We keep losing assembly and pick-and-place jobs because we have no fast arm of our own to put beside a conveyor. I want a four-axis SCARA robot arm: 650 mm reach, 6 kg payload including the gripper. It should move the tool at 7 m/s or more with both arm joints running together, go up and down at 1 m/s, and come back to the same point within 0.03 mm. Customers need at least ±120° at the shoulder and ±135° at the elbow, and the part must keep its heading anywhere in that area. Conveyors sit beside the table, so the tool end has to go 80 mm below the mounting face and, raised, clear it by 120 mm. The load must not drop when power goes. Keep the arm under 30 kg so that two people can lift it on. It works in dry indoor halls, no washdown.

It bolts to our standard table: four M10 on 180 × 190 mm. Our grippers clamp on the lowest 30 mm of a 20 mm h7 shaft. The drives stay in our cabinet, which gives 1.3 kW from 220 V single phase and sends out one power and one encoder cable. At the arm the customer wants two 6 mm air lines, one 4 mm line and a 15-pin D-sub. Electrics to IEC 60204-1.

Plan on 1,000 a year. To sell at about €7,500, everything in the arm, bought parts included, should stay under €3,500. We're a machine-building shop: we don't cut gears or grind screws, and no single tool may cost more than about €60,000.

## Design

**What 0.03 mm at 650 mm asks of the joints**

0.03 mm at full reach is 9.5 arcseconds at the shoulder. A planetary gearbox with one arcminute of play would already give 0.19 mm there, so shoulder and elbow get bought strain wave reducers, 50:1, with their own cross-roller bearings. That also respects the rule that we cut no gears.

Both joints turn about vertical axes, so their motors fight inertia, not weight. The payload alone is 6 × 0.65² = 2.5 kg m² about the shoulder; with the arm I estimate 5.8. A size 25 reducer allows 127 N m peak, which gives 22 rad/s² and reaches 450°/s in 0.36 s. The 400 W motor makes 1.27 N m rated, about 50 N m after gear losses, and three times that briefly, so the reducer sets the peak. The elbow takes the same motor on a size 20 unit: 33 N m rated, 73 peak, 720°/s at 6,000 rpm.

I could keep the elbow motor in the base and belt it out. That takes 1.34 kg off the elbow, 1.34 × 0.4² = 0.21 kg m², under 4 % of the total, for one more belt in the precision path. The motor stays on the elbow axis.

Stretched out at rest, the arm and load tip the shoulder bearing with about 100 N m (an estimate); that, and what full speed adds, is to be held against the maker's moment rating.

**Three castings and a drive that drops in**

Base, inner link and outer frame set much of the stiffness and cost. The base from solid would start as 233.5 × 214 × 160 mm, 21.6 kg of aluminium, mostly turned into chips. A pressure die of this size would probably cost more than the tool limit. Gravity die casting in A356 suits 1,000 a year, and asks for draft, round inside corners and 1.5 mm of stock on milled faces. The link is 50 mm deep with walls of 7 to 8 mm, a 10 mm top and ribs open underneath; one datum face serves both reducer seats.

The shoulder motor stands upright in the base. It hangs on a turned aluminium flange under a steel ring that carries the reducer, so the whole drive is built on the bench and lowered through a 100 mm bore. The motor's lower end is 41 mm above the table face, which leaves 35 mm over the floor plate.

The hard stops are small. A steel dog meets a urethane buffer backed by a steel block. At the shoulder, 127 N m at 88.5 mm is 1.43 kN; the buffer cups the dog's round end over 157 mm², about 9 MPa. At the elbow, 73 N m at 72 mm is 1.0 kN on 18 × 5 mm, about 11 MPa.

**A shaft that lifts and turns**

A slide with a separate screw would have to carry the roll motor, adding 0.7 kg to the lifted mass, plus a rail. A hollow 20 mm ball screw spline does both jobs with motors that stay put. It is bought as a matched set with both nuts, and its end is the gripper's shaft.

With a 20 mm lead, 1.1 m/s is 3,300 rpm at the screw nut and 4,950 at the 200 W motor through a 24:36 belt. A 10 mm lead would need twice that. Load, shaft and collars weigh about 6.7 kg, 66 N, against 150 N rated and 450 N peak. The motor's 1.3 N m brake holds the screw nut, but the shaft could still spiral down through it if the spline nut were free. So the 100 W roll motor has a brake too.

Roll needs 11:1. In one stage a 16-tooth pinion would want 176 teeth, 280 mm across, in an arm 120 mm wide. Two belts, 20:80 and 16:44, fit, and give 3.2 N m rated, 8 peak and 2,000°/s. Belts also cost far less than a third strain wave unit, and the price aim settles it. Both motors and the intermediate shaft sit on slotted 6 mm steel plates, each with a jack screw for belt tension.

Two clamped collars are the lift's stops. There are 377 mm between their facing sides and 133 mm of nuts and buffers, so 244 mm of travel: 240 used, 2 spare at each end.

**Leads over two swinging joints**

The motor shafts fill the reducers' centres. Hollow shafts would need offset motors and more belts, so the leads and air lines go overhead in a 28.5 mm conduit from behind the shoulder to the elbow axis. Both fittings swivel. The foot stands 124 mm behind the shoulder, and at 132° the link passes its fitting by nearly 7 mm, which limits that joint's range.

The bundle is tied only at its two ends, 1.4 m apart. Worst twist is 250°, or 179° a metre, for leads rated at 180.

Power cores end on a keyed connector on the base floor, encoder lines on a small board, beside a holder with a backup cell for each encoder. An earth bar bonds the base and runs wires to the rear panel, outer arm and top panel, each wire's lug on bare metal under a toothed washer.

The cover is moulded PC-ABS, 3 mm thick; at this volume it should pay for its tool, as should the ABS guard round the lower nut. The conduit bracket, panels and small plates are laser-cut sheet, which needs no tools. Liquid thread lock cracks PC-ABS, so the screws of the covers, conduit bracket and top panel have a nylon patch.

**Putting it together**

The shoulder drive goes in from above, then stops and floor, then the link, located by a setting pin. The outer arm is built on the bench: elbow reducer and motor, spline nut, roll drive, screw nut, lift motor. The shaft is run through both nuts before the screw nut is tightened, so it sets that nut in line. The arm then goes on the link with twelve M3 screws.

Top panel, conduit and leads form one harness. The conduit's 58 mm foot plate passes through the cover's 66.6 mm wide window, so the cover comes off once the upper collar is removed, the harness is released in the base and the foot is free.

**Against the brief**

The model below doesn't yet have the nut brakes and the larger stops named from here on; both hold up its release.

- Reach 650 mm: met. Payload 6 kg: met on drive force; bearing moment and arm stiffness to be tested.
- Tool speed: 0.65 × 7.85 + 0.25 × 12.57 = 8.2 m/s, met on motor speed with the shaft raised, to be tested with 6 kg. The load then pulls outward with 6 × (0.4 × 7.85² + 0.25 × 20.4²) = 770 N; fully lowered, that would bend the shaft with about 220 N m, and more if the load's centre hangs below the tip. So the controller slows both joints as the shaft comes down, to 40 % at the bottom, or 3.3 m/s at the tool. The pull is then 0.4² × 770 = 123 N and bends the shaft with 35 N m, no more than the 36 N m at full speed with the shaft raised, which is still to be held against the spline nut's moment rating. Kept to 36 N m, the arm has 7 m/s only in the top 18 mm of the stroke; whether that will do with 6 kg must be asked of the buyer. Lift 1.1 m/s, met at 4,950 of the motor's 6,000 rpm.
- Repeatability 0.03 mm: to be tested.
- Shoulder ±132°, elbow ±150°: met with the present stops; larger ones may take at most 12° and 15° of that. The two joints add up to 282°, so roll is ±(282 + 180) = ±462°, and every heading is kept throughout: met. With ±360° only headings within 78° of the roll's zero would be; others could need one turn back on the way. The manual asks for gripper hoses that take ±462° of twist.
- Tool end from 139 mm above to 101 mm below the mounting face: met, with the arm at the table's edge.
- No drop when power goes: met on brake torque while the belts are whole; to be tested on every arm. 66 N on a 20 mm lead turns each nut with 0.21 N m, which is 0.14 N m at the lift motor's 1.3 N m brake and 0.02 at the roll motor's 0.32. The brakes hold through the belts, so a torn belt would let the load down: missed there. Both nuts must get spring-closed brakes of their own, which a sensor also closes when a belt tears; room and cost are to be worked out.
- Mass 26 kg without cables: met as drawn. Cables, nut brakes and larger stops must together stay within the 4 kg left. Power: to be tested over a working cycle. The motors' ratings total 1,100 W at their shafts, which leaves 200 W of the 1,300 W for losses, and short peaks are higher (127 × 7.85 = 1.0 kW at the shoulder alone). With the elbow's 73 × 12.57 = 0.9 kW they pass 1.3 kW, so the controller caps the drives' total to keep the cabinet within its 1.3 kW, at some cost in acceleration.
- Table, gripper, air and D-sub interfaces: met, with four M10 holes on 180 × 190 mm, 30 mm of 20 mm h7 shaft under the collar, two 6 mm lines, one 4 mm line and 15 pins. One power and one encoder cable: met, with a gland for each. IEC 60204-1: earth continuity and stopping to be tested.
- €3,500 and the tool limit: not costed; all parts, the casting dies and the moulds must be priced before release. Gravity castings, belts on two axes, four stock pulleys and untooled sheet serve them. The two pulleys on the nuts we make ourselves, their belt grooves cut with an end mill, so no gear cutting is needed.

Some weak spots remain. The stops take the reducers' peak torque and a slow jog, not a full-speed crash; after about 180 J at the shoulder, stop and reducer must be inspected. An arm that breaks past them can hit someone, so they must be enlarged to halt it at full speed with 6 kg. That need is missed: buffers, dogs, blocks and screws for it are to be worked out, and tested so; that may cost some range. Lead twist has almost no margin: the free length between the ties must grow, or the leads be replaced by ones rated for more. Shoulder and elbow have no brakes. When power goes, the drives short those motors' windings; how far the arm then coasts must be measured to place the cell's guards. Changing the elbow motor means lifting off the outer arm, because its wave generator doesn't pass the motor's bore. The shaft is open apart from the nuts' wipers; dry indoor halls without washdown bring no water to it, so that need is met. The conduit's crown is 582 mm up with the arm stretched, but at the shoulder's end of travel its ends come from 524 to 330 mm apart and it stands higher; headroom, and its clearance to the folded outer arm, must be measured there.

design.py (build123d, millimetres) builds the pieces and their assembly, and ends with product, the parts list, where each made piece names the folder of its shop programs. Its other words: bodies: what moves as one, the first standing still; joins: how the copies of a body hold; joints: a tree, each at 0 in the pose drawn; stops: copies that meet at the end of a range; couples: gears, screws, belts and cables; cables: drawn only; order: each copy with the way it comes from, and how far; show: about six seconds of the product at work; stands: false if it is held, hung or bolted down; mounted: what a wall, door or bench holds; edge: stands at a table's edge; in_place: wound, tied or threaded where it sits; yearly: how many are made in a year; spec: the ratings, loads, sizes and flows of such a product; drives: what moves each axis; tools: tool points with their payload; unit: two parts of one bought reducer or screw; tolerances: datums, sizes and fits that matter, by piece. Part 1 of 4:

FILE: design.py
"""Four-axis SCARA robot arm, 650 mm reach, 6 kg payload. The shoulder axis is z; the arm is stretched along -x."""

import math
from dataclasses import dataclass
from functools import cache

from build123d import *


UP = (Align.CENTER, Align.CENTER, Align.MIN)
DOWN = (Align.CENTER, Align.CENTER, Align.MAX)
FLIP = Rot(180, 0, 0)
PITCH = {3: 0.5, 4: 0.7, 5: 0.8, 6: 1, 8: 1.25, 10: 1.5}  # ISO metric coarse
CLEAR = {3: 3.4, 4: 4.5, 5: 5.5, 6: 6.6, 8: 9, 10: 11}  # ISO 273 medium
CAP_HEAD = {3: (5.5, 2.5), 4: (7, 3), 5: (8.5, 4), 6: (10, 5), 8: (13, 6), 10: (16, 8)}  # ISO 4762 head and key
SINK_M3 = 6.9  # ISO 10642 countersink
STOCK = 1.5  # on the machined faces of castings
FIT = 0.02  # taken off a spigot's diameter
LEAD = 0.5  # lead-in chamfers
PLATE_GAP, BLOCK_GAP = 0.4, 0.1  # round plates and stops in their recesses


def polar(r, angle, x=0, y=0):
    return x + r * math.cos(math.radians(angle)), y + r * math.sin(math.radians(angle))


def circle_of(count, d, start=0, x=0):
    return [polar(d / 2, start + 360 * k / count, x) for k in range(count)]


def pairs(y, *xs):
    return [(x, side * y) for x in xs for side in (-1, 1)]


def lean(height, angle):
    return height * math.tan(math.radians(angle))


@dataclass(frozen=True)
class Holes:
    """Like holes, with their mouths at z on a face; way is -1 where the mouths look down."""

    at: list
    z: float
    d: float
    depth: float
    how: str = "drill"  # or tap, ream
    way: int = 1
    blind: bool = False
    head: tuple = (0, 0)  # counterbore: diameter, depth
    sink: float = 0  # countersink diameter
    face: Location = Location()

    @property
    def core(self):
        """Diameter and depth of the drill under a thread."""
        return {8: 6.8}.get(self.d, self.d - PITCH[self.d]), self.depth + 3 * PITCH[self.d] * self.blind

    def mouths(self, above=0):
        return [self.face * Pos(x, y, self.z + self.way * above) * Rot(90 - 90 * self.way, 0, 0) for x, y in self.at]

    def seats(self):
        """Where the screw heads bear."""
        return self.mouths(-self.head[1])

    def threads(self):
        return [{"male": False, "d": self.d, "pitch": PITCH[self.d], "from": list(a.position), "to": list(b.position)}
                for a, b in zip(self.mouths(), self.mouths(-self.depth))]


# ---- Axes
INNER_LENGTH, OUTER_LENGTH = 400, 250
J1_RANGE, J2_RANGE, STROKE, J4_RANGE = 132, 150, 240, 462  # J4 keeps any heading while J1 and J2 turn: 132 + 150 + 180
LINK_Z, ARM_Z, TIP_Z = 175, 232, 139  # undersides of inner link and outer arm, tip of the raised quill
ROLL = 45  # of the quill's flat, from the front
QUILL_X = -OUTER_LENGTH


# ---- Bought drives
@dataclass(frozen=True)
class Reducer:
    """Hat-type strain wave unit whose cross-roller bearing has a tapped outer ring; z runs from the circular spline's face to the flexspline's."""

    spline_d: float
    spline_h: float
    outer_d: float
    race_d: float
    height: float
    flange: float
    wave_d: float
    spline_circle: float
    outer_circle: float
    screw: int
    seals: tuple  # bores of the two O-rings
    shaft_end: float  # where the motor shaft ends

    def spline_at(self, x=0):
        return circle_of(16, self.spline_circle, 11.25, x)

    def outer_at(self, x=0):
        return circle_of(12, self.outer_circle, 15, x)

    @property
    def spline_taps(self):
        return Holes(self.spline_at(), 0, self.screw, self.spline_h, "tap", -1)

    @property
    def outer_taps(self):
        return Holes(self.outer_at(), self.height - self.flange, self.screw, 3 * self.screw, "tap")


SIZE_25 = Reducer(85, 12, 110, 90, 34, 3.3, 61, 77, 102, 4, (66, 90), 7)  # J1
SIZE_20 = Reducer(70, 8.5, 90, 74, 29, 3, 49, 62, 84, 3, (52, 73), 12.5)  # J2
RATIO, SPLINE_PILOT, FLEX_WALL, SEAL_CORD, SEAL_GROOVE = 50, 2, 0.6, 1.5, (2.1, 1.15)
WAVE_LIP, KEY, KEY_LENGTH, INPUT_WASHER = 2, 5, 16, (20, 3)  # DIN 6885 key


@dataclass(frozen=True)
class Servo:
    """AC servo motor; z = 0 is its flange face and the shaft points up."""

    side: float
    pilot: float
    circle: float
    shaft: float
    shaft_length: float
    ear: float
    body: float
    brake: float
    cap: float
    rotor_d: float

    @property
    def at(self):
        return circle_of(4, self.circle, 45)

    @property
    def ears(self):
        return Holes(self.at, -self.ear, CLEAR[4], self.ear, way=-1)

    @property
    def sockets(self):
        """Power and encoder socket, on the +x side."""
        return [Pos(self.side / 2, y, -z) * Rot(0, 90, 0) for y, z in ((9, self.body - 12), (-9, self.body + self.brake + self.cap / 2))]


SERVO_400 = Servo(60, 50, 70, 14, 30, 6, 80, 0, 25, 38)  # J1 and J2
SERVO_200 = Servo(60, 50, 70, 14, 30, 6, 52, 26, 22, 38)  # J3
SERVO_100 = Servo(40, 30, 46, 8, 25, 6, 56, 27, 22, 22)  # J4
SERVO_PILOT, SHAFT_FLAT, PLUG = 3, 0.5, (14, 11)
SHAFT_TAP = Holes([(0, 0)], SERVO_400.shaft_length, 5, 10, "tap")

# ---- Hard stops of J1 and J2: a steel dog meets a urethane buffer, which a steel block backs and holds down by its tongue.
STOP_PAST = 0.5  # degrees from the end of a range to the buffer
BUFFER_T, BUFFER_TONGUE = 5, (10, 2.5, 3)  # Shore 55 D; the tongue's width, length and height
DOG_X, DOG_R, DOG_W, DOG_H, DOG_SUNK = -88.5, 11, 28, 13.5, 22
CRADLE_W, CRADLE_DEPTH = 22, 6  # J1's buffer cups the dog's end: 127 N m come to 9 MPa
STOP_BLOCK, STOP_CORNER, STOP_BACK, STOP_SCREW_X = 24, 1.6, 4, -4.5  # a square set diagonally, its rear corner cut off: one block serves both sides
STOP_TOP, STOP_SUNK, STOP_BOSS = 169.5, 8, (24, 10)
ELBOW_DOG_X, ELBOW_DOG, ELBOW_DOG_H, ELBOW_DOG_SUNK = -72, (20, 12), 6, 10
ELBOW_BUFFER_W = 18  # flat on the dog's flat side: 73 N m come to 11 MPa
ELBOW_STOP_X, ELBOW_STOP_H, ELBOW_STOP_SUNK, ELBOW_STOP_SCREWS_Y = (57.5, 76), 6, 7, 12  # front and back, from the elbow axis

# ---- Base
BASE_R, BASE_BACK, BASE_H, BASE_DRAFT = 77, 155, 160, 0.75
FOOT_FRONT, FOOT_H, FOOT_CORNER, FOOT_BLEND, FOOT_EDGE = -78.5, 10, 11, 5, 1
FOOT_W, FOOT_Y = 214, 95  # a 20 mm washer lies flat beside the blend
ROOM_R, ROOM_BACK, ROOM_H, ROOM_CORNER = 70, 146, 146, 24
RING_D, RING_H, RING_Z = 150, 12.5, 158.5
RING_SPIGOT, RING_BORE = (100, 4.5), 64
FLANGE_D, FLANGE_H, FLANGE_SPIGOT = 98, 8, 9
FLANGE_SEAL, FLANGE_GROOVE, SEAL_LEAD = 61, 4, 1.5  # an O-ring round the spigot keeps the grease off all screw holes: its bore, its groove's height, the ring's lead-in
ZERO_PIN, J1_ZERO, J2_ZERO = 5, (-68, 0), polar(53, 50)  # a setting pin goes through both links of J1 or J2 at its zero; J3 and J4 are set by the quill's tip and flat
CONDUIT_X, CONDUIT_THREAD = 124, 32
CONDUIT_HOLE, CONDUIT_HOLE_AT = 48, (121.5, 0)
CONDUIT_PLATE, CONDUIT_PLATE_X, THIN = 58, 123, 1.5
PANEL_SIZE, PANEL_Z, PANEL_T, PANEL_CORNER = (138, 150), 80, 2, 6
WINDOW, GASKET, GASKET_WINDOW, GASKET_CORNERS = (112, 124), (126, 138), (114, 126), (16, 9)
CONDUIT_HOLE_END = PANEL_Z + WINDOW[1] / 2 - 2  # the hole runs out into the rear window
GASKET_T, GASKET_SUNK = 2, 1.35  # the panel seats on metal and squeezes the foam by a third
GLAND_PLATE, GLAND_Z, GLAND_Y, GLAND_WINDOW = (86, 54), 47.5, 17, (64, 32)
FLOOR_FRONT, FLOOR_BACK, FLOOR_W, FLOOR_T, FLOOR_SUNK = -74, 149.5, 160, 3, 5.5
BACK = Plane((BASE_BACK, 0, 0), (0, 1, 0), (1, 0, 0)).location  # the rear face: x across, y up
RING_AT = circle_of(6, 122, 30)
FLANGE_AT = [polar(43, angle) for angle in (-157.5, -67.5, 67.5, 157.5)]
DOG_ENDS = [(Rot(0, 0, side * (180 - J1_RANGE - STOP_PAST)) * Pos(-DOG_X, side * (DOG_R - DOG_W / 2))).position for side in (-1, 1)]  # centres of its round ends, at the buffers
STOP_PLACES = [Pos(*polar(DOG_R + BUFFER_T + STOP_BLOCK / 2, -side * 45, end.X, end.Y), BASE_H - STOP_SUNK) for side, end in zip((-1, 1), DOG_ENDS)]
STOP_FACES = [Rot(0, 0, 180 - side * 45) * Pos(STOP_BLOCK / 2, 0) for side in (-1, 1)]  # on a block; x points at the dog
CONDUIT_AT = pairs(24, CONDUIT_PLATE_X - 24, CONDUIT_PLATE_X + 24)
PANEL_AT = [(y, PANEL_Z + z) for z, y in pairs(62.5, -69, 69)]
GLAND_AT = [(y, GLAND_Z + z) for z, y in pairs(38, -22, 22)]
FLOOR_AT = pairs(73.5, 0, 135) + pairs(52, -52)
REAR_AIR = [(-40, 123.5), (-18, 123.5), (-29, 98.5)]  # 6, 6 and 4 mm
REAR_SOCKET, EARTH_AT = (8, 94), (49, GLAND_Z)
# The earth bar stands on a ledge in the window's jamb, with all its screws toward the window
BAR_AT, BAR_DEEP, BAR_SIZE, BAR_PITCH = (48.5, 98), 25.5, (10, 70, 8), 12
BAR_LEDGE, BAR_SEAT = (42, 61, 11), (16, 82)  # the ledge's inner edge, lower end and thickness; its milled seat
BAR_HOLES = pairs(2.5 * BAR_PITCH, 0)
FOOT_HOLES = Holes(pairs(FOOT_Y, -55, 125), 0, CLEAR[10], FOOT_H, way=-1)  # four M10 on 180 x 190
FOOT_DOWELS = Holes([(-25, FOOT_Y), (95, FOOT_Y)], 0, 6, FOOT_H, "ream", -1)
FLOOR_TAPS = Holes(FLOOR_AT, FLOOR_SUNK, 4, 8, "tap", -1, True)
RING_TAPS = Holes(RING_AT, RING_Z, 6, RING_Z - ROOM_H, "tap")
STOP_TAPS = Holes([(place.position.X + STOP_SCREW_X, place.position.Y) for place in STOP_PLACES], BASE_H - STOP_SUNK, 8, BASE_H - STOP_SUNK - ROOM_H + STOP_BOSS[1], "tap")
BAR_TAPS = Holes([(BAR_AT[0] + x, BAR_AT[1] + y) for x, y in BAR_HOLES], -BAR_DEEP, 4, BAR_LEDGE[2] + STOCK, "tap", face=BACK)
DOWEL, DOWEL_HOLES, RING_DOWEL_OUT = (4, 16), (3.98, 4.03), 5  # ISO 2338; its tight and its sliding hole
RING_DOWEL = Holes([(61, 0)], RING_Z, DOWEL_HOLES[0], RING_Z - ROOM_H, "ream")  # clocks the ring
RING_ZERO = Holes([J1_ZERO], RING_H, ZERO_PIN, RING_H, "ream")
CONDUIT_TAPS = Holes(CONDUIT_AT, BASE_H - THIN, 4, 8, "tap", blind=True)
PANEL_TAPS = Holes(PANEL_AT, -PANEL_T, 4, 7, "tap", blind=True, face=BACK)
RING_BOLTS = Holes(RING_AT, RING_H, CLEAR[6], RING_H, head=(11, 6.5))
RING_SPLINE_BOLTS = Holes(SIZE_25.spline_at(), -RING_SPIGOT[1], CLEAR[4], RING_SPIGOT[1] + RING_H - SPLINE_PILOT, way=-1, head=(7.5, 4.5))
RING_FLANGE_TAPS = Holes(FLANGE_AT, -RING_SPIGOT[1], 4, 10, "tap", -1, True)
FLANGE_BOLTS = Holes(FLANGE_AT, 0, CLEAR[4], FLANGE_H, way=-1)
FLANGE_TAPS = Holes(SERVO_400.at, 0, 4, FLANGE_H, "tap", -1)
STOP_H = STOP_TOP - BASE_H + STOP_SUNK
STOP_BOLT = Holes([(STOP_SCREW_X, 0)], STOP_H, CLEAR[8], STOP_H, head=(14, 8.5))
CLINCH = (5.4, 0.9, 7.9, 2)  # M4 self-clinching nut: shank and body
CLINCH_HOLES = Holes([*GLAND_AT, EARTH_AT], 0, CLINCH[0], PANEL_T, way=-1)
STUD, LUG_T, LOCK_WASHER = (4, 12), 0.8, (8, 4.3, 0.5)  # self-clinching earth studs, their ring terminals, and the DIN 6798 washer of each earth joint
PANEL_EARTH = Holes([(-EARTH_AT[0], EARTH_AT[1])], PANEL_T, STUD[0], PANEL_T)

# ---- Electrics on the base floor
BOARD_AT, BOARD_SIZE, BOARD_T, BOARD_LIFT = (108, -33), (60, 58), 1.6, 5
BOARD_HOLES, BOARD_CORNER = pairs(24.5, -25.5, 25.5), 2
BOARD_TRUNK, BOARD_BATTERY = (-2, 20), (0, -24.5)
BOARD_ENCODERS = [(12 * k - 18, 1) for k in range(4)]  # J1 to J4
HOLDER_AT, HOLDER_SIZE, HOLDER_FLOOR = (108, 32), (57, 63, 15.5), 2
CELL, CELL_PITCH, CELL_Z = (14.3, 50.3), 15.2, 12.7  # IEC AA
HOLDER_HOLES = [(-18, -CELL_PITCH), (18, CELL_PITCH)]
BLOCK_AT, BLOCK_SIZE, BLOCK_EAR = (66, 22), (20, 52, 50), 3
BLOCK_HOLES = pairs(31, 0)
BLOCK_POLES = (4, 4, 6, 6, 4)  # J1, J2, J3 and J4 with their brakes, button and lamp
FLOOR_MOUNTS = Holes([(at[0] + x, at[1] + y) for at, holes in ((HOLDER_AT, HOLDER_HOLES), (BLOCK_AT, BLOCK_HOLES)) for x, y in holes], FLOOR_T, 3, FLOOR_T, "tap")
STANDOFF_D = 4.2
STANDOFF_HOLES = Holes([(BOARD_AT[0] + x, BOARD_AT[1] + y) for x, y in BOARD_HOLES], FLOOR_T, STANDOFF_D, FLOOR_T)

# ---- Inner link: origin on the shoulder axis, at its underside
LINK_H, LINK_R1, LINK_R2, LINK_DRAFT, LINK_EDGE = 50, 62.5, 59, 3, 1
LINK_WALL, LINK_TOP, LINK_RIB, LINK_RIBS_X = 8, 10, 6, (-165, -250)
HEEL_R, HEEL_ANGLE, HEEL_H, HEEL_RUN_OUT = 61.3, 77, 25, 25  # the trimmed band round the shoulder end
J1_SEAT = RING_Z + RING_H - SPLINE_PILOT + SIZE_25.height - LINK_Z
J1_GREASE, J2_GREASE = (82, 9), (66, 10)
CAP_D, CAP_T, CAP_CIRCLE = 113, 2.5, 56
ELBOW_BOSS = (100, 5.5)
J2_SPLINE_Z = SPLINE_PILOT - ELBOW_BOSS[1]  # in the outer arm
J2_SEAT = ARM_Z + J2_SPLINE_Z - SIZE_20.height - LINK_Z
J1_BOLTS = Holes(SIZE_25.outer_at(), LINK_H - CAP_T, CLEAR[4], LINK_H - CAP_T - J1_SEAT, head=(8, 4.5))
J2_BOLTS = Holes(SIZE_20.outer_at(-INNER_LENGTH), CAP_T, CLEAR[3], J2_SEAT - CAP_T, way=-1, head=(6, 5))
J1_CAP_TAPS = Holes(circle_of(3, CAP_CIRCLE), LINK_H - CAP_T, 3, 6.5, "tap", blind=True)
J2_CAP_TAPS = Holes(circle_of(3, CAP_CIRCLE, 0, -INNER_LENGTH), CAP_T, 3, 6.5, "tap", -1, True)
CAP_HOLES = Holes(circle_of(3, CAP_CIRCLE), CAP_T, CLEAR[3], CAP_T, sink=SINK_M3)
DOG_TAP = Holes([(DOG_X, 0)], DOG_SUNK, 8, 17, "tap", -1, True)
DOG_BOLT = Holes([(0, 0)], DOG_H + DOG_SUNK, CLEAR[8], DOG_H + DOG_SUNK, head=(14, 10.5))
DOG_LAND, ELBOW_STOP_LAND = (106, 22), (75, 32)  # the link is solid under its stops: so far from the axis, and to each side
ELBOW_STOP = Pos(-INNER_LENGTH, 0, LINK_H - ELBOW_STOP_SUNK)
ELBOW_STOP_ANGLE, ELBOW_STOP_T = 180 - J2_RANGE - STOP_PAST, ELBOW_STOP_H + ELBOW_STOP_SUNK
ELBOW_STOP_FACES = [Rot(0, 0, side * ELBOW_STOP_ANGLE) * Pos(-ELBOW_DOG_X, -side * (ELBOW_DOG[1] / 2 + BUFFER_T)) * Rot(0, 0, side * 90) for side in (-1, 1)]  # x points at the dog
ELBOW_STOP_BOLTS = Holes(pairs(ELBOW_STOP_SCREWS_Y, sum(ELBOW_STOP_X) / 2), ELBOW_STOP_T, CLEAR[8], ELBOW_STOP_T, head=STOP_BOLT.head)
J2_STOP_TAPS = Holes(ELBOW_STOP_BOLTS.at, 0, 8, 18, "tap", blind=True, face=ELBOW_STOP)
ZERO_GUIDE = 16  # the reamed length of a setting pin's hole; the rest is drilled clear
J2_ZERO_AT = [(J2_ZERO[0] - INNER_LENGTH, J2_ZERO[1])]
LINK_ZEROS = [Holes([J1_ZERO], 0, ZERO_PIN, ZERO_GUIDE, "ream", -1), Holes(J2_ZERO_AT, LINK_H, ZERO_PIN, ZERO_GUIDE, "ream")]
LINK_ZERO_WAYS = [Holes([J1_ZERO], LINK_H, CLEAR[ZERO_PIN], LINK_H - ZERO_GUIDE, blind=True), Holes(J2_ZERO_AT, CAP_T, CLEAR[ZERO_PIN], LINK_H - CAP_T - ZERO_GUIDE, way=-1, blind=True)]


# ---- Belts
@dataclass(frozen=True)
class Profile:
    """A timing belt's section, and the groove that takes its tooth with 0.04 of play or less."""

    name: str
    pitch: float
    under: float  # a pulley's outside diameter under its pitch diameter
    back: float
    tooth: tuple  # height, width
    groove: tuple  # radius of its bottom, depth, radius of its tips

    def radius(self, teeth):
        return (teeth * self.pitch / math.pi - self.under) / 2


@dataclass(frozen=True)
class Belt:
    profile: Profile
    teeth: tuple  # of the driving and the driven pulley
    span: float
    length: float
    z: float  # of its lower edge, in the outer arm
    width: float


GT5 = Profile("5GT", 5, 1.14, 1.9, (1.93, 3), (1.52, 1.97, 0.5))
GT3 = Profile("3GT", 3, 0.76, 1.3, (1.14, 1.8), (0.91, 1.17, 0.28))
J3_BELT = Belt(GT5, (24, 36), 74.4, 300, 33.5, 9)
J4_MOTOR_BELT = Belt(GT3, (20, 80), 55.4, 276, 36, 9)  # 6.5 teeth in mesh
J4_OUTPUT_BELT = Belt(GT5, (16, 44), 138.2, 430, 18, 12)  # 7.2 teeth in mesh; 11:1 in all
J3_X, IDLER_X = QUILL_X + J3_BELT.span, QUILL_X + J4_OUTPUT_BELT.span
J4_X = IDLER_X + J4_MOTOR_BELT.span

# ---- Outer arm: origin on the elbow axis, at its underside
NOSE_X, NOSE_R, ELBOW_R, FRAME_BACK, SEAM, FRAME_DRAFT = -238, 57, 60, 50.5, 52, 1
FRAME_TOP, FRAME_WALL, FRAME_FLOOR, LIP_IN, FRAME_ROOM_BACK = 55, 7, 5, 3.5, 40
NOSE_PAD, NOSE_LUG = (80, 10), 40
J2_MOTOR_Z, NUT_SEAT_Z, NUT_FLOOR = 14, 6, 46
POST_Y, POST_W, NUT_POST = 45, 11, 30
HATCH_X, HATCH = -143, (100, 56)
BELT_COVER_X, BELT_COVER = -146.5, (125, 84, 2.5)
ELBOW_DOG_LAND, ELBOW_DOG_BOSS = 17, (24, 22)  # the motor's seat runs out round the dog's pocket, with a boss for its screw
KEEL_X, KEEL, KEEL_H = -56, (24, 10), 2.5  # from the elbow boss to the dog
NUT_BODY, NUT_FLANGE, NUT_CIRCLE, SLEEVE_D, SLEEVE_CIRCLE = 56, (72, 6), 64, 43.5, 36  # 20 mm ball screw spline nuts
SPLINE_NUT, SCREW_NUT = (23, -52, 11), (17, -30.5, 18.5)  # body under the flange, the sleeve's two ends
QUILL_BUFFER, OVERTRAVEL = (32, 21, 3), 2  # a urethane ring on each nut's outer end, which the collars meet past the stroke
NUT_BRACKET_T, NUT_BRACKET_SEAT, NUT_BRACKET_R, NUT_BRACKET_X, NUT_BRACKET_BACK = 12, 7.5, 51.5, -240, -213
NUT_FLOAT, NUT_TURN = 0.3, 30  # the screw nut is set in line on the quill before its screws are tightened
PLATE_T, PLATE_W, PLATE_CORNER = 6, 100, 4
SLOT_SLACK, SLOT_TAKE_UP = 7, 2  # a plate slides forward until its belt drops over the small pulley's flange, and back to take up a long belt
PLATE_Z, CHANNEL, CHANNEL_X = 53, (186, PLATE_W + 0.3), -119  # the plates slide between the walls of a channel in the posts
J3_PLATE, IDLER_PLATE, J4_PLATE = (56, 18), (52, 16), (44, 11)  # length, slots from the middle
PLATES = [(J3_X, J3_PLATE), (IDLER_X, IDLER_PLATE), (J4_X, J4_PLATE)]
JACK_Y, JACK_HEAD, JACK_LENGTH = 35, 2, 16  # a jack screw in each plate's front edge bears on the piece ahead of it, and sets the belt's tension
JACK_THREAD, JACK_WINDOW = 6, (12, 6)  # its tip runs out into a window
IDLER_FLANGE, IDLER_BODY, IDLER_CLEAR, IDLER_COLLAR, IDLER_DOWN, IDLER_FLAT_END = (54, 4), (34, 44.5), 22, 13, 50, -3
BEARING, BEARING_SPAN, WAVE_SPRING = (10, 26, 8), 40, (25.5, 21, 1.5)  # 6000, and the spring that preloads the pair, as fitted
BEARING_FIT = (0.006, 0.01)  # interference on the shaft, k6; play in the housing, H7
BRACKET_T, BRACKET_LEG, BRACKET_TOP, BRACKET_FOOT, BRACKET_BEND, BRACKET_FRONT = 4, 38, 92, 9, 9, -102
BRACKET_SCREWS_Y, BRACKET_FRAME_Z, BRACKET_COVER_Z = 12, (19.5, 44.5), (72.5, 172)
BRACKET_NECK = [(33, BRACKET_LEG / 2), (30, 29), (12, BRACKET_TOP / 2)]  # from the strap out to the top
GUARD_TOP, GUARD_OFFSET, GUARD_TUBE, GUARD_WALL = (71, 16), 4, (51, 40.5), 2.5
GUARD_WELL, GUARD_BOSS = 6.2, 10

# ---- Cover: origin on the elbow axis, at the seam
COVER_H, COVER_WALL, COVER_DRAFT, COVER_BACK, COVER_HEEL = 151, 3, 1.5, 53.5, 14
ROOF = [(-298, 54), (-282, 67), (-254, 87), (-212, 114), (-167, 135), (-134, 145.5), (-95, COVER_H)]
CREASE = [(-298, 0), (-262, 43), (-245, 61), (-213, 92), (-180, 116), (-147, 132), (-115, 142), (-70, 148)]  # foot of the side facets
CREASE_Y, FACET_SLOPE = 56, 1.7
WAIST = [(-62, 61), (-30, 59.4), (0, 56), (25, 49.5), (43, 38), (56, 19)]  # plan of the hollowed flanks, at the seam
LEDGE_Z, LEDGE_SLOPE, LEDGE_RISE = 37, 0.27, 1.7  # the step under them
TURRET_D, TURRET_TOP, TURRET_FOOT, TURRET_HOLE = 62, 145, 50, 43
COVER_BAND = (0.3, 3)  # round the rim: how far it stands out, and its height
COVER_SLEEVE, SLEEVE_GRIP = (6, 4.8, 2.9), 0.05  # pressed in; a screw squeezes the wall by 0.1, and the sleeve takes the rest
COVER_TOP_AT = pairs(40, -95.5, 6)
# The user panel stays on the bracket, in a window of the cover that passes the conduit and its foot
USER_FRONT, USER_BACK, USER_W, USER_CORNERS = -101, 32, 65, (3, 19)
USER_WINDOW, USER_WINDOW_X, USER_THROAT, USER_THROAT_X = (64.5, 59), -59.25, 46, 3  # in the bracket
USER_AT = pairs(22, -96.5) + pairs(28, -17)
TOP_AIR = [(-82.5, -20), (-55, -20), (-69, -4)]  # 6, 6 and 4 mm
TOP_SOCKET, BUTTON_AT, LAMP_AT, BUTTON_D, LAMP_D = (-69, 19), (-38.5, -3), (-36, 20), 16, 10
TOP_Z = SEAM + COVER_H
BRACKET_Z = TOP_Z - COVER_WALL - BRACKET_T  # underside of its top
USER_Z = BRACKET_Z + BRACKET_T + PANEL_T
# The bracket's leg leans with the cover's back: x across, y up, z = 0 on the frame's seat.
LEG = Pos(COVER_BACK - COVER_WALL - BRACKET_T, 0, SEAM) * Rot(0, -COVER_DRAFT, 0) * Plane((0, 0, -SEAM), (0, 1, 0), (1, 0, 0)).location

NUT_AT = circle_of(6, NUT_CIRCLE)
SLEEVE_AT = circle_of(6, SLEEVE_CIRCLE)
GUARD_AT = [polar(33.5, angle) for angle in (-30, 30)]
BELT_COVER_AT = pairs(35, -50, 50)
NUT_BRACKET_AT, NUT_DOWEL_AT = pairs(POST_Y, 0, NUT_POST), pairs(POST_Y, NUT_POST / 2)
PLATE_SCREWS_X = [x + side * plate[1] - (SLOT_SLACK - SLOT_TAKE_UP) / 2 for x, plate in PLATES for side in (-1, 1)]
AT_QUILL = Pos(QUILL_X, 0, 0)
J2_SPLINE_BOLTS = Holes(SIZE_20.spline_at(), J2_MOTOR_Z, CLEAR[3], J2_MOTOR_Z - J2_SPLINE_Z, head=(6, 7))
J2_MOTOR_TAPS = Holes(SERVO_400.at, J2_MOTOR_Z, 4, 8, "tap", blind=True)
SPLINE_NUT_TAPS = Holes(NUT_AT, -NOSE_PAD[1], 4, NOSE_PAD[1] + NUT_SEAT_Z, "tap", -1, head=(CLEAR[4], 7), face=AT_QUILL)
NUT_BRACKET_TAPS = Holes(NUT_BRACKET_AT, FRAME_TOP, 5, 10, "tap", blind=True, face=AT_QUILL)
FRAME_DOWELS = Holes(NUT_DOWEL_AT, FRAME_TOP, DOWEL_HOLES[0], 8, "ream", blind=True, face=AT_QUILL)
FRAME_ZERO = Holes([J2_ZERO], 0, ZERO_PIN, 8, "ream", -1, True)
PLATE_TAPS = Holes(pairs(POST_Y, *PLATE_SCREWS_X), PLATE_Z, 4, 11, "tap", blind=True)
GUARD_TAPS = Holes(GUARD_AT, -NOSE_PAD[1], 3, 7, "tap", -1, True, face=AT_QUILL)
BELT_COVER_TAPS = Holes(BELT_COVER_AT, 0, 3, FRAME_FLOOR, "tap", -1, face=Pos(BELT_COVER_X, 0, 0))
ELBOW_DOG_BOLT = Holes([(ELBOW_DOG_X, 0)], ELBOW_DOG_BOSS[1], CLEAR[6], ELBOW_DOG_BOSS[1] - ELBOW_DOG_SUNK, head=(11, 4))
ELBOW_DOG_TAP = Holes([(0, 0)], ELBOW_DOG_H + ELBOW_DOG_SUNK, 6, ELBOW_DOG_H + ELBOW_DOG_SUNK, "tap")
LEG_TAPS = Holes([(y, z) for z, y in pairs(BRACKET_SCREWS_Y, *BRACKET_FRAME_Z)], 0, 4, 12.5, "tap", face=LEG)
BELT_COVER_HOLES = Holes(BELT_COVER_AT, BELT_COVER[2], CLEAR[3], BELT_COVER[2], sink=SINK_M3)
NUT_HOLES = Holes(NUT_AT, NUT_FLANGE[1], CLEAR[4], NUT_FLANGE[1])
SCREW_NUT_TAPS = Holes(circle_of(6, NUT_CIRCLE, NUT_TURN), NUT_BRACKET_SEAT, 4, NUT_BRACKET_SEAT, "tap")
NUT_BRACKET_BOLTS = Holes(NUT_BRACKET_AT, NUT_BRACKET_T, CLEAR[5], NUT_BRACKET_T)
NUT_BRACKET_DOWEL = Holes(NUT_DOWEL_AT[:1], NUT_BRACKET_T, DOWEL_HOLES[1], NUT_BRACKET_T, "ream")
NOSE = Plane((0, 0, NUT_BRACKET_SEAT / 2), (0, -1, 0), (-1, 0, 0)).location  # a flush screw holds the cover's nose to the nut bracket
NOSE_TAP = Holes([(0, 0)], NUT_BRACKET_R + QUILL_X - NUT_BRACKET_X, 3, 8, "tap", blind=True, face=NOSE)
NOSE_HOLE = Holes([(0, 0)], NOSE_R - NOSE_X, CLEAR[3], COVER_WALL + 1, sink=SINK_M3 + 0.5, face=Pos(0, 0, FRAME_TOP - SEAM) * NOSE)
SPLINE_SLEEVE_TAPS = Holes(SLEEVE_AT, SPLINE_NUT[2], 5, 9, "tap")
SCREW_SLEEVE_TAPS = Holes(SLEEVE_AT, SCREW_NUT[1], 5, 9, "tap", -1)
J3_PLATE_TAPS = Holes(SERVO_200.at, PLATE_T, 4, PLATE_T, "tap")
J4_PLATE_TAPS = Holes(SERVO_100.at, PLATE_T, 4, PLATE_T, "tap")
JACK_TAPS = [Holes([(0, 0)], plate[0] / 2, 3, JACK_THREAD, "tap", face=Pos(0, JACK_Y, PLATE_T / 2) * Rot(0, -90, 0)) for _, plate in PLATES]
ARM_EARTH, USER_EARTH = Holes([(6, 35)], PLATE_T, STUD[0], PLATE_T), Holes([(6, 27)], PANEL_T, STUD[0], PANEL_T)
BRACKET_EARTH = Holes(USER_EARTH.at, BRACKET_Z + BRACKET_T, CLEAR[4], BRACKET_T)
IDLER_BOLTS = Holes(SERVO_100.at, IDLER_FLANGE[1], CLEAR[4], IDLER_FLANGE[1])
BRACKET_BOLTS = Holes(LEG_TAPS.at, BRACKET_T, CLEAR[4], BRACKET_T, face=LEG)
BRACKET_BACK_TAPS = Holes([(y, z) for z, y in pairs(BRACKET_SCREWS_Y, *BRACKET_COVER_Z)], BRACKET_T, 4, BRACKET_T, "tap", face=LEG)
BRACKET_TOP_TAPS = Holes(COVER_TOP_AT, BRACKET_Z + BRACKET_T, 4, BRACKET_T, "tap")
USER_TAPS = Holes(USER_AT, BRACKET_Z + BRACKET_T, 4, BRACKET_T, "tap")

# ---- Large pulleys: origin on the face that is screwed to the nut
PULLEY_WEB, PULLEY_BORE, WEB_D, CUP_D, SKIRT_H = 4, 22, 51, 56, 4
SPLINE_RIM, SCREW_RIM = (0, 14), (0.5, 11.5)
SPLINE_PULLEY_BOLTS = Holes(SLEEVE_AT, PULLEY_WEB, CLEAR[5], PULLEY_WEB)
SCREW_PULLEY_BOLTS = Holes(SLEEVE_AT, -PULLEY_WEB, CLEAR[5], PULLEY_WEB, way=-1)
# Bought pulleys: their belt, its driving or its driven one, bore, hub diameter.
J3_DRIVER, J4_DRIVER = (J3_BELT, 0, SERVO_200.shaft, 26), (J4_MOTOR_BELT, 0, SERVO_100.shaft, 17)
IDLER_WHEEL, PINION = (J4_MOTOR_BELT, 1, BEARING[0], 20), (J4_OUTPUT_BELT, 0, BEARING[0], 19)
STOCK_HUB, STOCK_FLANGE, STOCK_PLAY = 7, 1, 0.5

# ---- Quill: origin at its tip
QUILL_D, QUILL_BORE, QUILL_LENGTH, LEAD_SCREW = 20, 14, 436.5, 20  # tool end 20 h7
TOOL_END, TOOL_FLAT, TRACK = 30, (10, 10, 1), (1.6, 10.6)
COLLAR_D, COLLAR_H, COLLAR_SLIT, COLLAR_SCREW_X, COLLAR_SEAT, UPPER_COLLAR = 40, 12, 1.5, -14.5, 5, 419
CIRCLIP = (19, 23.5, 1.2)  # DIN 471, 20 mm
COLLAR_SIDE = Pos(COLLAR_SCREW_X, 0, COLLAR_H / 2) * Rot(-90, 0, 0)
COLLAR_NOTCH = 7.5  # open to the side, for the screw's head
COLLAR_BOLT = Holes([(0, 0)], COLLAR_D / 2, CLEAR[4], COLLAR_D / 2, head=(COLLAR_NOTCH, COLLAR_D / 2 - COLLAR_SEAT), face=COLLAR_SIDE)
COLLAR_TAP = Holes([(0, 0)], 0, 4, 16, "tap", face=COLLAR_SIDE)

# ---- Fittings
CONDUIT_D, CONDUIT_BORE, SWIVEL_H, ELBOW_START, ELBOW_BEND, ELBOW_ANGLE, CONDUIT_NUT = 28.5, 26, 16, 22, 19.5, 45, 29.5
ELBOW_END = Pos(ELBOW_BEND, 0, ELBOW_START) * Rot(0, ELBOW_ANGLE, 0) * Pos(-ELBOW_BEND, 0, 0)
STRAIGHT_RISE = 4
AIR_THREAD, AIR_INSIDE, AIR_OUTSIDE = {6: 12, 4: 10}, 16, 11
GLAND_THREAD, GLAND_LENGTH, POWER_CABLE_D, ENCODER_CABLE_D = 20, 26, 12, 8
BUNDLE_D, TIE, TIE_SLEEVE = 20, (4.8, 1.2), (26, 8)  # the leads fill 41 % of the conduit's 23 mm bore; a silicone sleeve lies under each tie
WRAP, WRAP_IN = (22, 20.6), 8  # spiral wrap covers each free loop, from so far inside its fitting to its tie
# The harness is tied to the post on the idler plate and to the anchor on the base floor. Both have one foot, and each sleeve lies against its tongue
POST_T, POST_WIDTH, POST_FOOT, POST_FACE = 3, 13, (20, 11), -47  # the upright's inner face is at this y; it passes between the plate's washers
POST_TONGUE, POST_TEE = 10, (4, 15)
POST_TIE, ANCHOR_TIE, ANCHOR_AT = (14, 63), (14, 22), (60, -12.5)  # x and z of the ties on them, and the anchor's place
POST_SCREWS_Y = -35
POST_TAPS = Holes([(x, POST_SCREWS_Y) for x in (-5, 5)], PLATE_T, 4, PLATE_T, "tap")
POST_BOLTS = Holes(POST_TAPS.at, POST_T, CLEAR[4], POST_T)
ANCHOR_TAPS = Holes(POST_TAPS.at, FLOOR_T, 4, FLOOR_T, "tap", face=Pos(*ANCHOR_AT))
SUB_CUTOUT, SUB_CORNER, SUB_SCREWS = (28.8, 11.4), 3.35, 33.3  # DA-15 D-sub mounted from behind, IEC 60807-3
SUB_SLOT = 3.2  # the jack screws stand in the ends of a slot through the cut-out, so that no thin web is left beside them


# ======== Features that many pieces share

def drill(*groups):
    """Cuts the holes into the part that is being built."""
    for holes in groups:
        with Locations(*holes.mouths()):
            Cylinder(holes.d / 2, holes.depth, align=DOWN, mode=Mode.SUBTRACT)
            if holes.how == "tap" and holes.blind:
                Cylinder(holes.core[0] / 2, holes.core[1], align=DOWN, mode=Mode.SUBTRACT)
            if holes.head[0]:
                Cylinder(holes.head[0] / 2, holes.head[1], align=DOWN, mode=Mode.SUBTRACT)
            if holes.sink:
                Cone(holes.d / 2, holes.sink / 2, (holes.sink - holes.d) / 2, align=DOWN, mode=Mode.SUBTRACT)


def disc(d, z0, z1, at=(0, 0), mode=Mode.ADD):
    with Locations((*at, z0)):
        Cylinder(d / 2, z1 - z0, align=UP, mode=mode)


def bore(d, z0, z1, at=(0, 0)):
    disc(d, z0, z1, at, Mode.SUBTRACT)


def drafted(d, z_root, z_tip, at=(0, 0), angle=2, mode=Mode.ADD):
    """A round boss or cored hole, d across at its tip and wider at its root."""
    height = abs(z_tip - z_root)
    with Locations(Pos(*at, z_root) * Rot(180 * (z_tip < z_root), 0, 0)):
        Cone(d / 2 + lean(height, angle), d / 2, height, align=UP, mode=mode)


def lead_in(d, z, way=1, at=(0, 0)):
    """Chamfers the mouth of a bore."""
    with Locations(Pos(*at, z) * Rot(90 - 90 * way, 0, 0)):
        Cone(d / 2, d / 2 + LEAD, LEAD, align=DOWN, mode=Mode.SUBTRACT)


def section(points):
    """The half section of a round piece, from (radius, z) points."""
    with BuildSketch(Plane.XZ) as sketch:
        with BuildLine():
            Polyline(*points, close=True)
        make_face()
    return sketch.sketch


def rounded(size, radius, at=(0, 0)):
    with BuildSketch() as sketch:
        with Locations(at):
            RectangleRounded(*size, radius)
    return sketch.sketch


def hexagon(across_flats):
    with BuildSketch() as sketch:
        RegularPolygon(across_flats / 2, 6, major_radius=False)
    return sketch.sketch


def prism(sketch, z0, z1, taper=0, mode=Mode.ADD, face=Location()):
    """Extrudes a plan from z0 to z1; a positive taper narrows it on the way."""
    plan = face * Pos(0, 0, z0) * sketch
    return extrude(plan, abs(z1 - z0), dir=Plane(face).z_dir * math.copysign(1, z1 - z0), taper=taper, mode=mode)


def stadium(x1, r1, x2, r2, back=None):
    """Two circles on the x axis with their tangents, cut off square at x = back."""
    angle = 90 + math.degrees(math.asin((r2 - r1) / (x2 - x1)))
    with BuildSketch() as sketch:
        with BuildLine():
            front = ThreePointArc(polar(r1, angle, x1), (x1 - r1, 0), polar(r1, -angle, x1))
            rear = ThreePointArc(polar(r2, -angle, x2), (x2 + r2, 0), polar(r2, angle, x2))
            Line(front @ 1, rear @ 0)
            Line(rear @ 1, front @ 0)
        make_face()
        if back:
            with Locations((back, 0)):
                Rectangle(r2, 2 * r2, align=(Align.MIN, Align.CENTER), mode=Mode.SUBTRACT)
    return sketch.sketch


def level(part, z):
    """The edges that lie flat at height z."""
    return [e for e in part.edges() if abs(e.bounding_box().min.Z - z) < 1e-3 and abs(e.bounding_box().max.Z - z) < 1e-3]


def sheet(plan, thickness, *holes):
    with BuildPart() as part:
        extrude(plan, thickness)
        drill(*holes)
    return part.part


# ======== Base

def d_plan(r, back, corner=0, x=0):
    """Round in front, square behind."""
    with BuildSketch() as sketch:
        with BuildLine():
            front = ThreePointArc((x, r), (x - r, 0), (x, -r))
            Polyline(front @ 1, (x + back, -r), (x + back, r), front @ 0)
        make_face()
        if corner:
            fillet(sketch.vertices().group_by(Axis.X)[-1], corner)
    return sketch.sketch


def floor_plan(grow=0):
    return rounded((FLOOR_BACK - FLOOR_FRONT + 2 * grow, FLOOR_W + 2 * grow), 8.5 + grow, ((FLOOR_FRONT + FLOOR_BACK) / 2, 0))


def panel_plan(grow=0):
    return rounded((PANEL_SIZE[0] + 2 * grow, PANEL_SIZE[1] + 2 * grow), PANEL_CORNER + grow, (0, PANEL_Z))


def gasket_plan(grow=0):
    return rounded((GASKET[0] + 2 * grow, GASKET[1] + 2 * grow), GASKET_CORNERS[0] + grow, (0, PANEL_Z))


def conduit_plate_plan(grow=0):
    return rounded((CONDUIT_PLATE + 2 * grow,) * 2, 5.5 + grow, (CONDUIT_PLATE_X, 0))


def stop_plan(grow=0, face=None):
    """A stop block or, with one of its faces, the pocket that also takes the buffer there."""
    with BuildSketch() as sketch:
        Rectangle(STOP_BLOCK + 2 * grow, STOP_BLOCK + 2 * grow, rotation=45)
        if face:
            with Locations(face):
                Rectangle(2 * (BUFFER_T + grow), STOP_BLOCK + 2 * grow)
        split(bisect_by=Plane.YZ.offset(STOP_BACK + grow), keep=Keep.BOTTOM)
        fillet(sketch.vertices(), STOP_CORNER + grow)
    return sketch.sketch


def bar_seat_plan():
    """It is open toward the window's middle."""
    return rounded(BAR_SEAT, 5.5, (BAR_AT[0] + BAR_SIZE[0] / 2 + 1 - BAR_SEAT[0] / 2, BAR_AT[1]))


def base_room():
    """The hollow that the die's core forms from below."""
    with BuildSketch() as ledge:
        with Locations((BASE_BACK - BAR_DEEP - BAR_LEDGE[2], BAR_LEDGE[0])):
            RectangleRounded(ROOM_R, ROOM_R, 3, align=(Align.MIN, Align.MIN))
    with BuildPart() as part:
        prism(d_plan(ROOM_R, ROOM_BACK, ROOM_CORNER), -STOCK, ROOM_H, 1)
        for at in STOP_TAPS.at:
            drafted(STOP_BOSS[0], ROOM_H, ROOM_H - STOP_BOSS[1], at, 10, Mode.SUBTRACT)
        prism(ledge.sketch, BAR_LEDGE[1], ROOM_H, -1, Mode.SUBTRACT)
        fillet(part.edges(Select.LAST) + level(part, ROOM_H), 2.5)
    return part.part


def base_window():
    """The rear opening, which a slide forms, down to the earth bar's ledge."""
    with BuildPart() as part:
        prism(rounded(WINDOW, 8, (0, PANEL_Z)), 0, STOCK - BAR_DEEP, 1.5, face=BACK)
        fillet(part.edges().group_by(Axis.X)[0], 1.5)
    return part.part


@cache
def base_casting():
    with BuildPart() as part:
        prism(d_plan(BASE_R, BASE_BACK + 20), FOOT_H, BASE_H, BASE_DRAFT)
        fillet(level(part, BASE_H), 2)
        with Locations((0, 0, FOOT_H)):
            Box(4 * BASE_BACK, 2 * FOOT_W, FOOT_H + STOCK, align=DOWN)
        fillet([e for e in level(part, FOOT_H) if abs(e.center().Y) < BASE_R + 1 and abs(e.center().X) < BASE_BACK + 10], FOOT_BLEND)
        foot = rounded((BASE_BACK - FOOT_FRONT, FOOT_W), FOOT_CORNER, ((BASE_BACK + FOOT_FRONT) / 2, 0))
        with BuildPart(mode=Mode.INTERSECT):
            prism(foot, -STOCK, BASE_H + 1, BASE_DRAFT)
            with Locations((BASE_BACK, 0, -STOCK)):
                Box(20, 2 * (BASE_R + FOOT_BLEND + 1), BASE_H + 5, align=(Align.MAX, Align.CENTER, Align.MIN))
        fillet([e for e in level(part, FOOT_H) if abs(e.center().Y) > FOOT_Y], FOOT_EDGE)
        add([base_room(), base_window()], mode=Mode.SUBTRACT)
        drafted(RING_SPIGOT[0] - 2 * STOCK - 1, BASE_H, ROOM_H, mode=Mode.SUBTRACT)
        drafted(CONDUIT_HOLE - 2 * STOCK - 1, BASE_H, ROOM_H, CONDUIT_HOLE_AT, mode=Mode.SUBTRACT)
    return part.part


def make_base():
    with BuildPart() as part:
        add(base_casting())
        split(bisect_by=Plane.XY)
        prism(floor_plan(PLATE_GAP), 0, FLOOR_SUNK, mode=Mode.SUBTRACT)
        bore(RING_D + 2 * PLATE_GAP, RING_Z, BASE_H)
        bore(RING_SPIGOT[0], ROOM_H, RING_Z)
        lead_in(RING_SPIGOT[0], RING_Z)
        prism(conduit_plate_plan(PLATE_GAP), BASE_H - THIN, BASE_H, mode=Mode.SUBTRACT)
        bore(CONDUIT_HOLE, CONDUIT_HOLE_END, BASE_H, CONDUIT_HOLE_AT)
        for place, face in zip(STOP_PLACES, STOP_FACES):
            prism(stop_plan(BLOCK_GAP, face), 0, STOP_SUNK, mode=Mode.SUBTRACT, face=place)
        prism(panel_plan(PLATE_GAP), -PANEL_T, 1, mode=Mode.SUBTRACT, face=BACK)
        prism(gasket_plan(PLATE_GAP), -PANEL_T - GASKET_SUNK, 0, mode=Mode.SUBTRACT, face=BACK)
        prism(bar_seat_plan(), -BAR_DEEP, 0, mode=Mode.SUBTRACT, face=BACK)
        drill(FOOT_HOLES, FOOT_DOWELS, FLOOR_TAPS, RING_TAPS, RING_DOWEL, STOP_TAPS, CONDUIT_TAPS, PANEL_TAPS, BAR_TAPS)
    return part.part


def pierced(plan, *holes, cutouts=()):
    """A laser-cut outline with its round holes, (diameter, places), and other cut-outs."""
    with BuildSketch() as sketch:
        add(plan)
        for d, places in holes:
            with Locations(*places):
                Circle(d / 2, mode=Mode.SUBTRACT)
        for cutout in cutouts:
            add(cutout, mode=Mode.SUBTRACT)
    return sketch.sketch

def sub_cutouts(place):
    with BuildSketch() as sketch:
        Trapezoid(SUB_CUTOUT[0] - 2 * SUB_CORNER, SUB_CUTOUT[1] - 2 * SUB_CORNER, 80)
        offset(amount=SUB_CORNER)
        SlotCenterToCenter(SUB_SCREWS, SUB_SLOT)
    return [place * face for face in sketch.faces()]


def air_holes(places):
    return [(AIR_THREAD[6] + 0.3, places[:2]), (AIR_THREAD[4] + 0.3, places[2:])]


def base_floor_blank():
    return pierced(floor_plan(), (CLEAR[4], FLOOR_AT))


def make_base_floor():
    return sheet(base_floor_blank(), FLOOR_T, FLOOR_MOUNTS, STANDOFF_HOLES, ANCHOR_TAPS)


def rear_panel_blank():
    cutouts = [rounded(GLAND_WINDOW, 8, (0, GLAND_Z)), *sub_cutouts(Pos(*REAR_SOCKET) * Rot(0, 0, 90))]
    return pierced(panel_plan(), (CLEAR[4], PANEL_AT), *air_holes(REAR_AIR), cutouts=cutouts)


def make_rear_panel():
    return sheet(rear_panel_blank(), PANEL_T, CLINCH_HOLES, PANEL_EARTH)


def panel_gasket_blank():
    return pierced(gasket_plan(), cutouts=[rounded(GASKET_WINDOW, GASKET_CORNERS[1], (0, PANEL_Z))])


def make_panel_gasket():
    return sheet(panel_gasket_blank(), GASKET_T)


def gland_plate_blank():
    return pierced(rounded(GLAND_PLATE, 4, (0, GLAND_Z)), (CLEAR[4], GLAND_AT), (GLAND_THREAD + 0.4, [(-GLAND_Y, GLAND_Z), (GLAND_Y, GLAND_Z)]))


def make_gland_plate():
    return sheet(gland_plate_blank(), PANEL_T)


def conduit_plate_blank():
    return pierced(conduit_plate_plan(), (CLEAR[4], CONDUIT_AT), (CONDUIT_THREAD + 0.4, [(CONDUIT_X, 0)]))


def make_conduit_plate():
    return sheet(conduit_plate_blank(), THIN)


def post_foot():
    """The foot of the harness's anchor and post, with its neck up to the bend."""
    with BuildSketch() as sketch:
        add(rounded(POST_FOOT, 2, (0, POST_SCREWS_Y + 0.5)))
        with Locations((0, POST_FACE + POST_T)):
            Rectangle(POST_WIDTH, POST_SCREWS_Y - POST_FACE - POST_T, align=(Align.CENTER, Align.MIN))
    return sketch.sketch


def post_upright(tie, foot):
    """Their upright from y = foot up, with a tongue for the tie and a tee that keeps it on."""
    x, z = tie
    with BuildSketch() as sketch:
        with Locations((0, foot)):
            Rectangle(POST_WIDTH, z + POST_TEE[1] / 2 - foot, align=(Align.CENTER, Align.MIN))
        with Locations((0, z)):
            Rectangle(x + TIE_SLEEVE[1] / 2, POST_TONGUE, align=(Align.MIN, Align.CENTER))
        with Locations((x + TIE_SLEEVE[1] / 2, z)):
            Rectangle(*POST_TEE, align=(Align.MIN, Align.CENTER))
        fillet([v for v in sketch.vertices() if v.Y > z - POST_TEE[1] / 2 - 1 and not 0 < v.X < x + TIE_SLEEVE[1] / 2 + 1], 2)
    return sketch.sketch


def tie_post(tie):
    """The harness is tied to it at the end of a free loop; z = 0 is under its foot."""
    with BuildPart() as part:
        extrude(post_foot(), POST_T)
        revolve(part.faces().sort_by(Axis.Y)[0], Axis((0, POST_FACE + POST_T, 2 * POST_T), (-1, 0, 0)), 90)
        prism(post_upright(tie, 2 * POST_T), 0, POST_T, face=Plane.XZ.offset(-POST_FACE).location)
        drill(POST_BOLTS)
    return part.part


def make_harness_anchor():
    return tie_post(ANCHOR_TIE)


def seal_rebate(r, z):
    """The O-ring's room at the mouth of a bore that looks down, from the bore out to the face."""
    return [(r, z + SEAL_GROOVE[1]), (r + SEAL_GROOVE[0], z + SEAL_GROOVE[1]), (r + SEAL_GROOVE[0], z)]


def shoulder_ring_section():
    r, spigot, inner, pilot, low = RING_D / 2, (RING_SPIGOT[0] - FIT) / 2, RING_BORE / 2, SIZE_25.spline_d / 2, -RING_SPIGOT[1]
    return [(spigot - LEAD, low), (spigot, low + LEAD), (spigot, 0), (r - LEAD, 0), (r, LEAD), (r, RING_H - LEAD), (r - LEAD, RING_H),
            (pilot + LEAD, RING_H), (pilot, RING_H - LEAD), (pilot, RING_H - SPLINE_PILOT), (inner, RING_H - SPLINE_PILOT),
            (inner, low + SEAL_LEAD), (inner + lean(SEAL_LEAD, 20), low)]


def dowel_slot_plan(at, angle):
    """A dowel in a slot only clocks its piece."""
    with BuildSketch() as sketch:
        with Locations(at):
            SlotCenterToCenter(1, DOWEL_HOLES[1], rotation=angle)
    return sketch.sketch


def make_shoulder_ring():
    with BuildPart() as part:
        revolve(section(shoulder_ring_section()), Axis.Z)
        prism(dowel_slot_plan(RING_DOWEL.at[0], 0), 0, RING_DOWEL_OUT + 1, mode=Mode.SUBTRACT)
        drill(RING_BOLTS, RING_SPLINE_BOLTS, RING_FLANGE_TAPS, RING_ZERO)
    return part.part


def motor_flange_section():
    r, spigot, inner, top = FLANGE_D / 2, (RING_BORE - FIT) / 2, SERVO_400.pilot / 2, FLANGE_H + FLANGE_SPIGOT
    return [(r - LEAD, 0), (r, LEAD), (r, FLANGE_H), (spigot, FLANGE_H), (spigot, top - LEAD), (spigot - LEAD, top), (inner, top), *seal_rebate(inner, 0)]


def make_motor_flange():
    with BuildPart() as part:
        revolve(section(motor_flange_section()), Axis.Z)
        add(make_tube(RING_BORE, RING_BORE - 2 * SEAL_GROOVE[1], FLANGE_H + FLANGE_GROOVE, FLANGE_H + FLANGE_GROOVE + SEAL_GROOVE[0]), mode=Mode.SUBTRACT)
        drill(FLANGE_BOLTS, FLANGE_TAPS)
    return part.part


def input_washer_blank():
    with BuildSketch() as sketch:
        Circle(INPUT_WASHER[0] / 2)
        Circle(CLEAR[5] / 2, mode=Mode.SUBTRACT)
    return sketch.sketch


def make_input_washer():
    return sheet(input_washer_blank(), INPUT_WASHER[1])


def tongue_plan(grow=0):
    """A buffer's tongue and its notch, about the middle of the block's face."""
    return rounded((2 * (BUFFER_TONGUE[1] + grow), BUFFER_TONGUE[0] + 2 * grow), 2 + grow)


def stop_block(plan, height, faces, bolts):
    with BuildPart() as part:
        extrude(plan, height)
        for face in faces:
            prism(tongue_plan(BLOCK_GAP), 0, BUFFER_TONGUE[2] + BLOCK_GAP, mode=Mode.SUBTRACT, face=face)
        drill(bolts)
    return part.part


def buffer_slab(width, height, thick):
    """x = 0 lies against the block, and z = 0 on the pocket's floor."""
    with BuildPart() as part:
        extrude(tongue_plan(), BUFFER_TONGUE[2])
        split(bisect_by=Plane.YZ, keep=Keep.BOTTOM)
        prism(rounded((width, height), 0.5, (0, height / 2)), 0, thick, 1, face=Plane.YZ.location)
    return part.part


def make_stop_block():
    return stop_block(stop_plan(), STOP_H, STOP_FACES, STOP_BOLT)


def make_stop_buffer():
    with BuildPart() as part:
        add(buffer_slab(CRADLE_W, STOP_H, BUFFER_T + CRADLE_DEPTH))
        with Locations((BUFFER_T, 0, STOP_SUNK + LEAD)):
            Box(CRADLE_W, CRADLE_W, STOP_H, align=(Align.MIN, Align.CENTER, Align.MAX), mode=Mode.SUBTRACT)
        bore(2 * DOG_R, STOP_SUNK, STOP_H, (BUFFER_T + DOG_R, 0))
    return part.part


def board_plan():
    return pierced(rounded(BOARD_SIZE, BOARD_CORNER), (3.2, BOARD_HOLES))


def make_encoder_board():
    return sheet(board_plan(), BOARD_T)


# ======== Inner link

def dog_plan(grow=0):
    with BuildSketch() as sketch:
        SlotOverall(DOG_W + 2 * grow, 2 * (DOG_R + grow), rotation=90)
    return sketch.sketch


def elbow_stop_plan(off_dog=BUFFER_T, corner=0.5, grow=0):
    """The elbow's stop block, or its pocket, about the elbow axis: the ends lie parallel to the dog's sides at the stops."""
    back = (ELBOW_DOG[1] / 2 + off_dog - grow) / math.cos(math.radians(ELBOW_STOP_ANGLE))
    end = [(x, lean(x, ELBOW_STOP_ANGLE) - back) for x in (ELBOW_STOP_X[0] - grow, ELBOW_STOP_X[1] + grow)]
    with BuildSketch() as sketch:
        with BuildLine():
            Polyline(*[(x, -y) for x, y in end], *end[::-1], close=True)
        make_face()
        fillet(sketch.vertices(), corner)
    return sketch.sketch


def elbow_stop_pocket():
    return elbow_stop_plan(0, 2.1, BLOCK_GAP)


def link_plan(grow):
    return stadium(-INNER_LENGTH, LINK_R2 + grow, 0, LINK_R1 + grow)


def link_bays():
    """The plan of the pockets between the ribs underneath."""
    with BuildSketch() as sketch:
        add(link_plan(-LINK_WALL))
        Circle(LINK_R1 + 1, mode=Mode.SUBTRACT)
        Rectangle(2 * INNER_LENGTH, LINK_RIB, mode=Mode.SUBTRACT)
        Rectangle(2 * DOG_LAND[0], 2 * DOG_LAND[1], mode=Mode.SUBTRACT)
        with Locations((-INNER_LENGTH, 0)):
            Circle(LINK_R2 + 1, mode=Mode.SUBTRACT)
            Rectangle(2 * ELBOW_STOP_LAND[0], 2 * ELBOW_STOP_LAND[1], mode=Mode.SUBTRACT)
        with Locations(*[(x, 0) for x in LINK_RIBS_X]):
            Rectangle(LINK_RIB, 2 * LINK_R1, mode=Mode.SUBTRACT)
    return [bay.fillet_2d(5, bay.vertices()) for bay in sketch.faces()]


def cored_pocket(size, grease, mouth, seat, x=0):
    """A reducer's pocket as cast, with stock on its register and seat, and the grease room behind it."""
    way = math.copysign(1, seat - mouth)
    floors = (seat - way * STOCK, seat + way * grease[1])
    with BuildPart() as part:
        drafted(size.outer_d - 2 * STOCK - 2, mouth, floors[0], (x, 0))
        drafted(grease[0], *floors, (x, 0), 5)
        fillet(level(part, floors[0]) + level(part, floors[1]), 1.5)
    return part.part


def link_room():
    """What the lower die forms: the bays, the shoulder reducer's pocket and the dog's."""
    with BuildPart() as part:
        for bay in link_bays():
            prism(bay, -STOCK, LINK_H - LINK_TOP, 2)
        fillet(level(part, LINK_H - LINK_TOP), 3)
        add(cored_pocket(SIZE_25, J1_GREASE, -STOCK, J1_SEAT))
        prism(dog_plan(-STOCK), -STOCK, DOG_SUNK - STOCK, 2, face=Pos(DOG_X, 0, 0))
        fillet(level(part, DOG_SUNK - STOCK), 1.5)
    return part.part


def heel_plan():
    """The shoulder end as trimmed: an arc that runs out along its tangents."""
    ends = [polar(HEEL_R, side * HEEL_ANGLE) for side in (-1, 1)]
    outs = [polar(HEEL_RUN_OUT, side * (HEEL_ANGLE + 90), *end) for side, end in zip((-1, 1), ends)]
    return [outs[0], ends[0], (HEEL_R, 0), ends[1], outs[1]]


@cache
def link_casting():
    with BuildPart() as part:
        prism(link_plan(lean(STOCK, LINK_DRAFT)), -STOCK, LINK_H, LINK_DRAFT)
        fillet(level(part, LINK_H), 1.5)
        add([link_room(), cored_pocket(SIZE_20, J2_GREASE, LINK_H, J2_SEAT, -INNER_LENGTH)], mode=Mode.SUBTRACT)
    return part.part
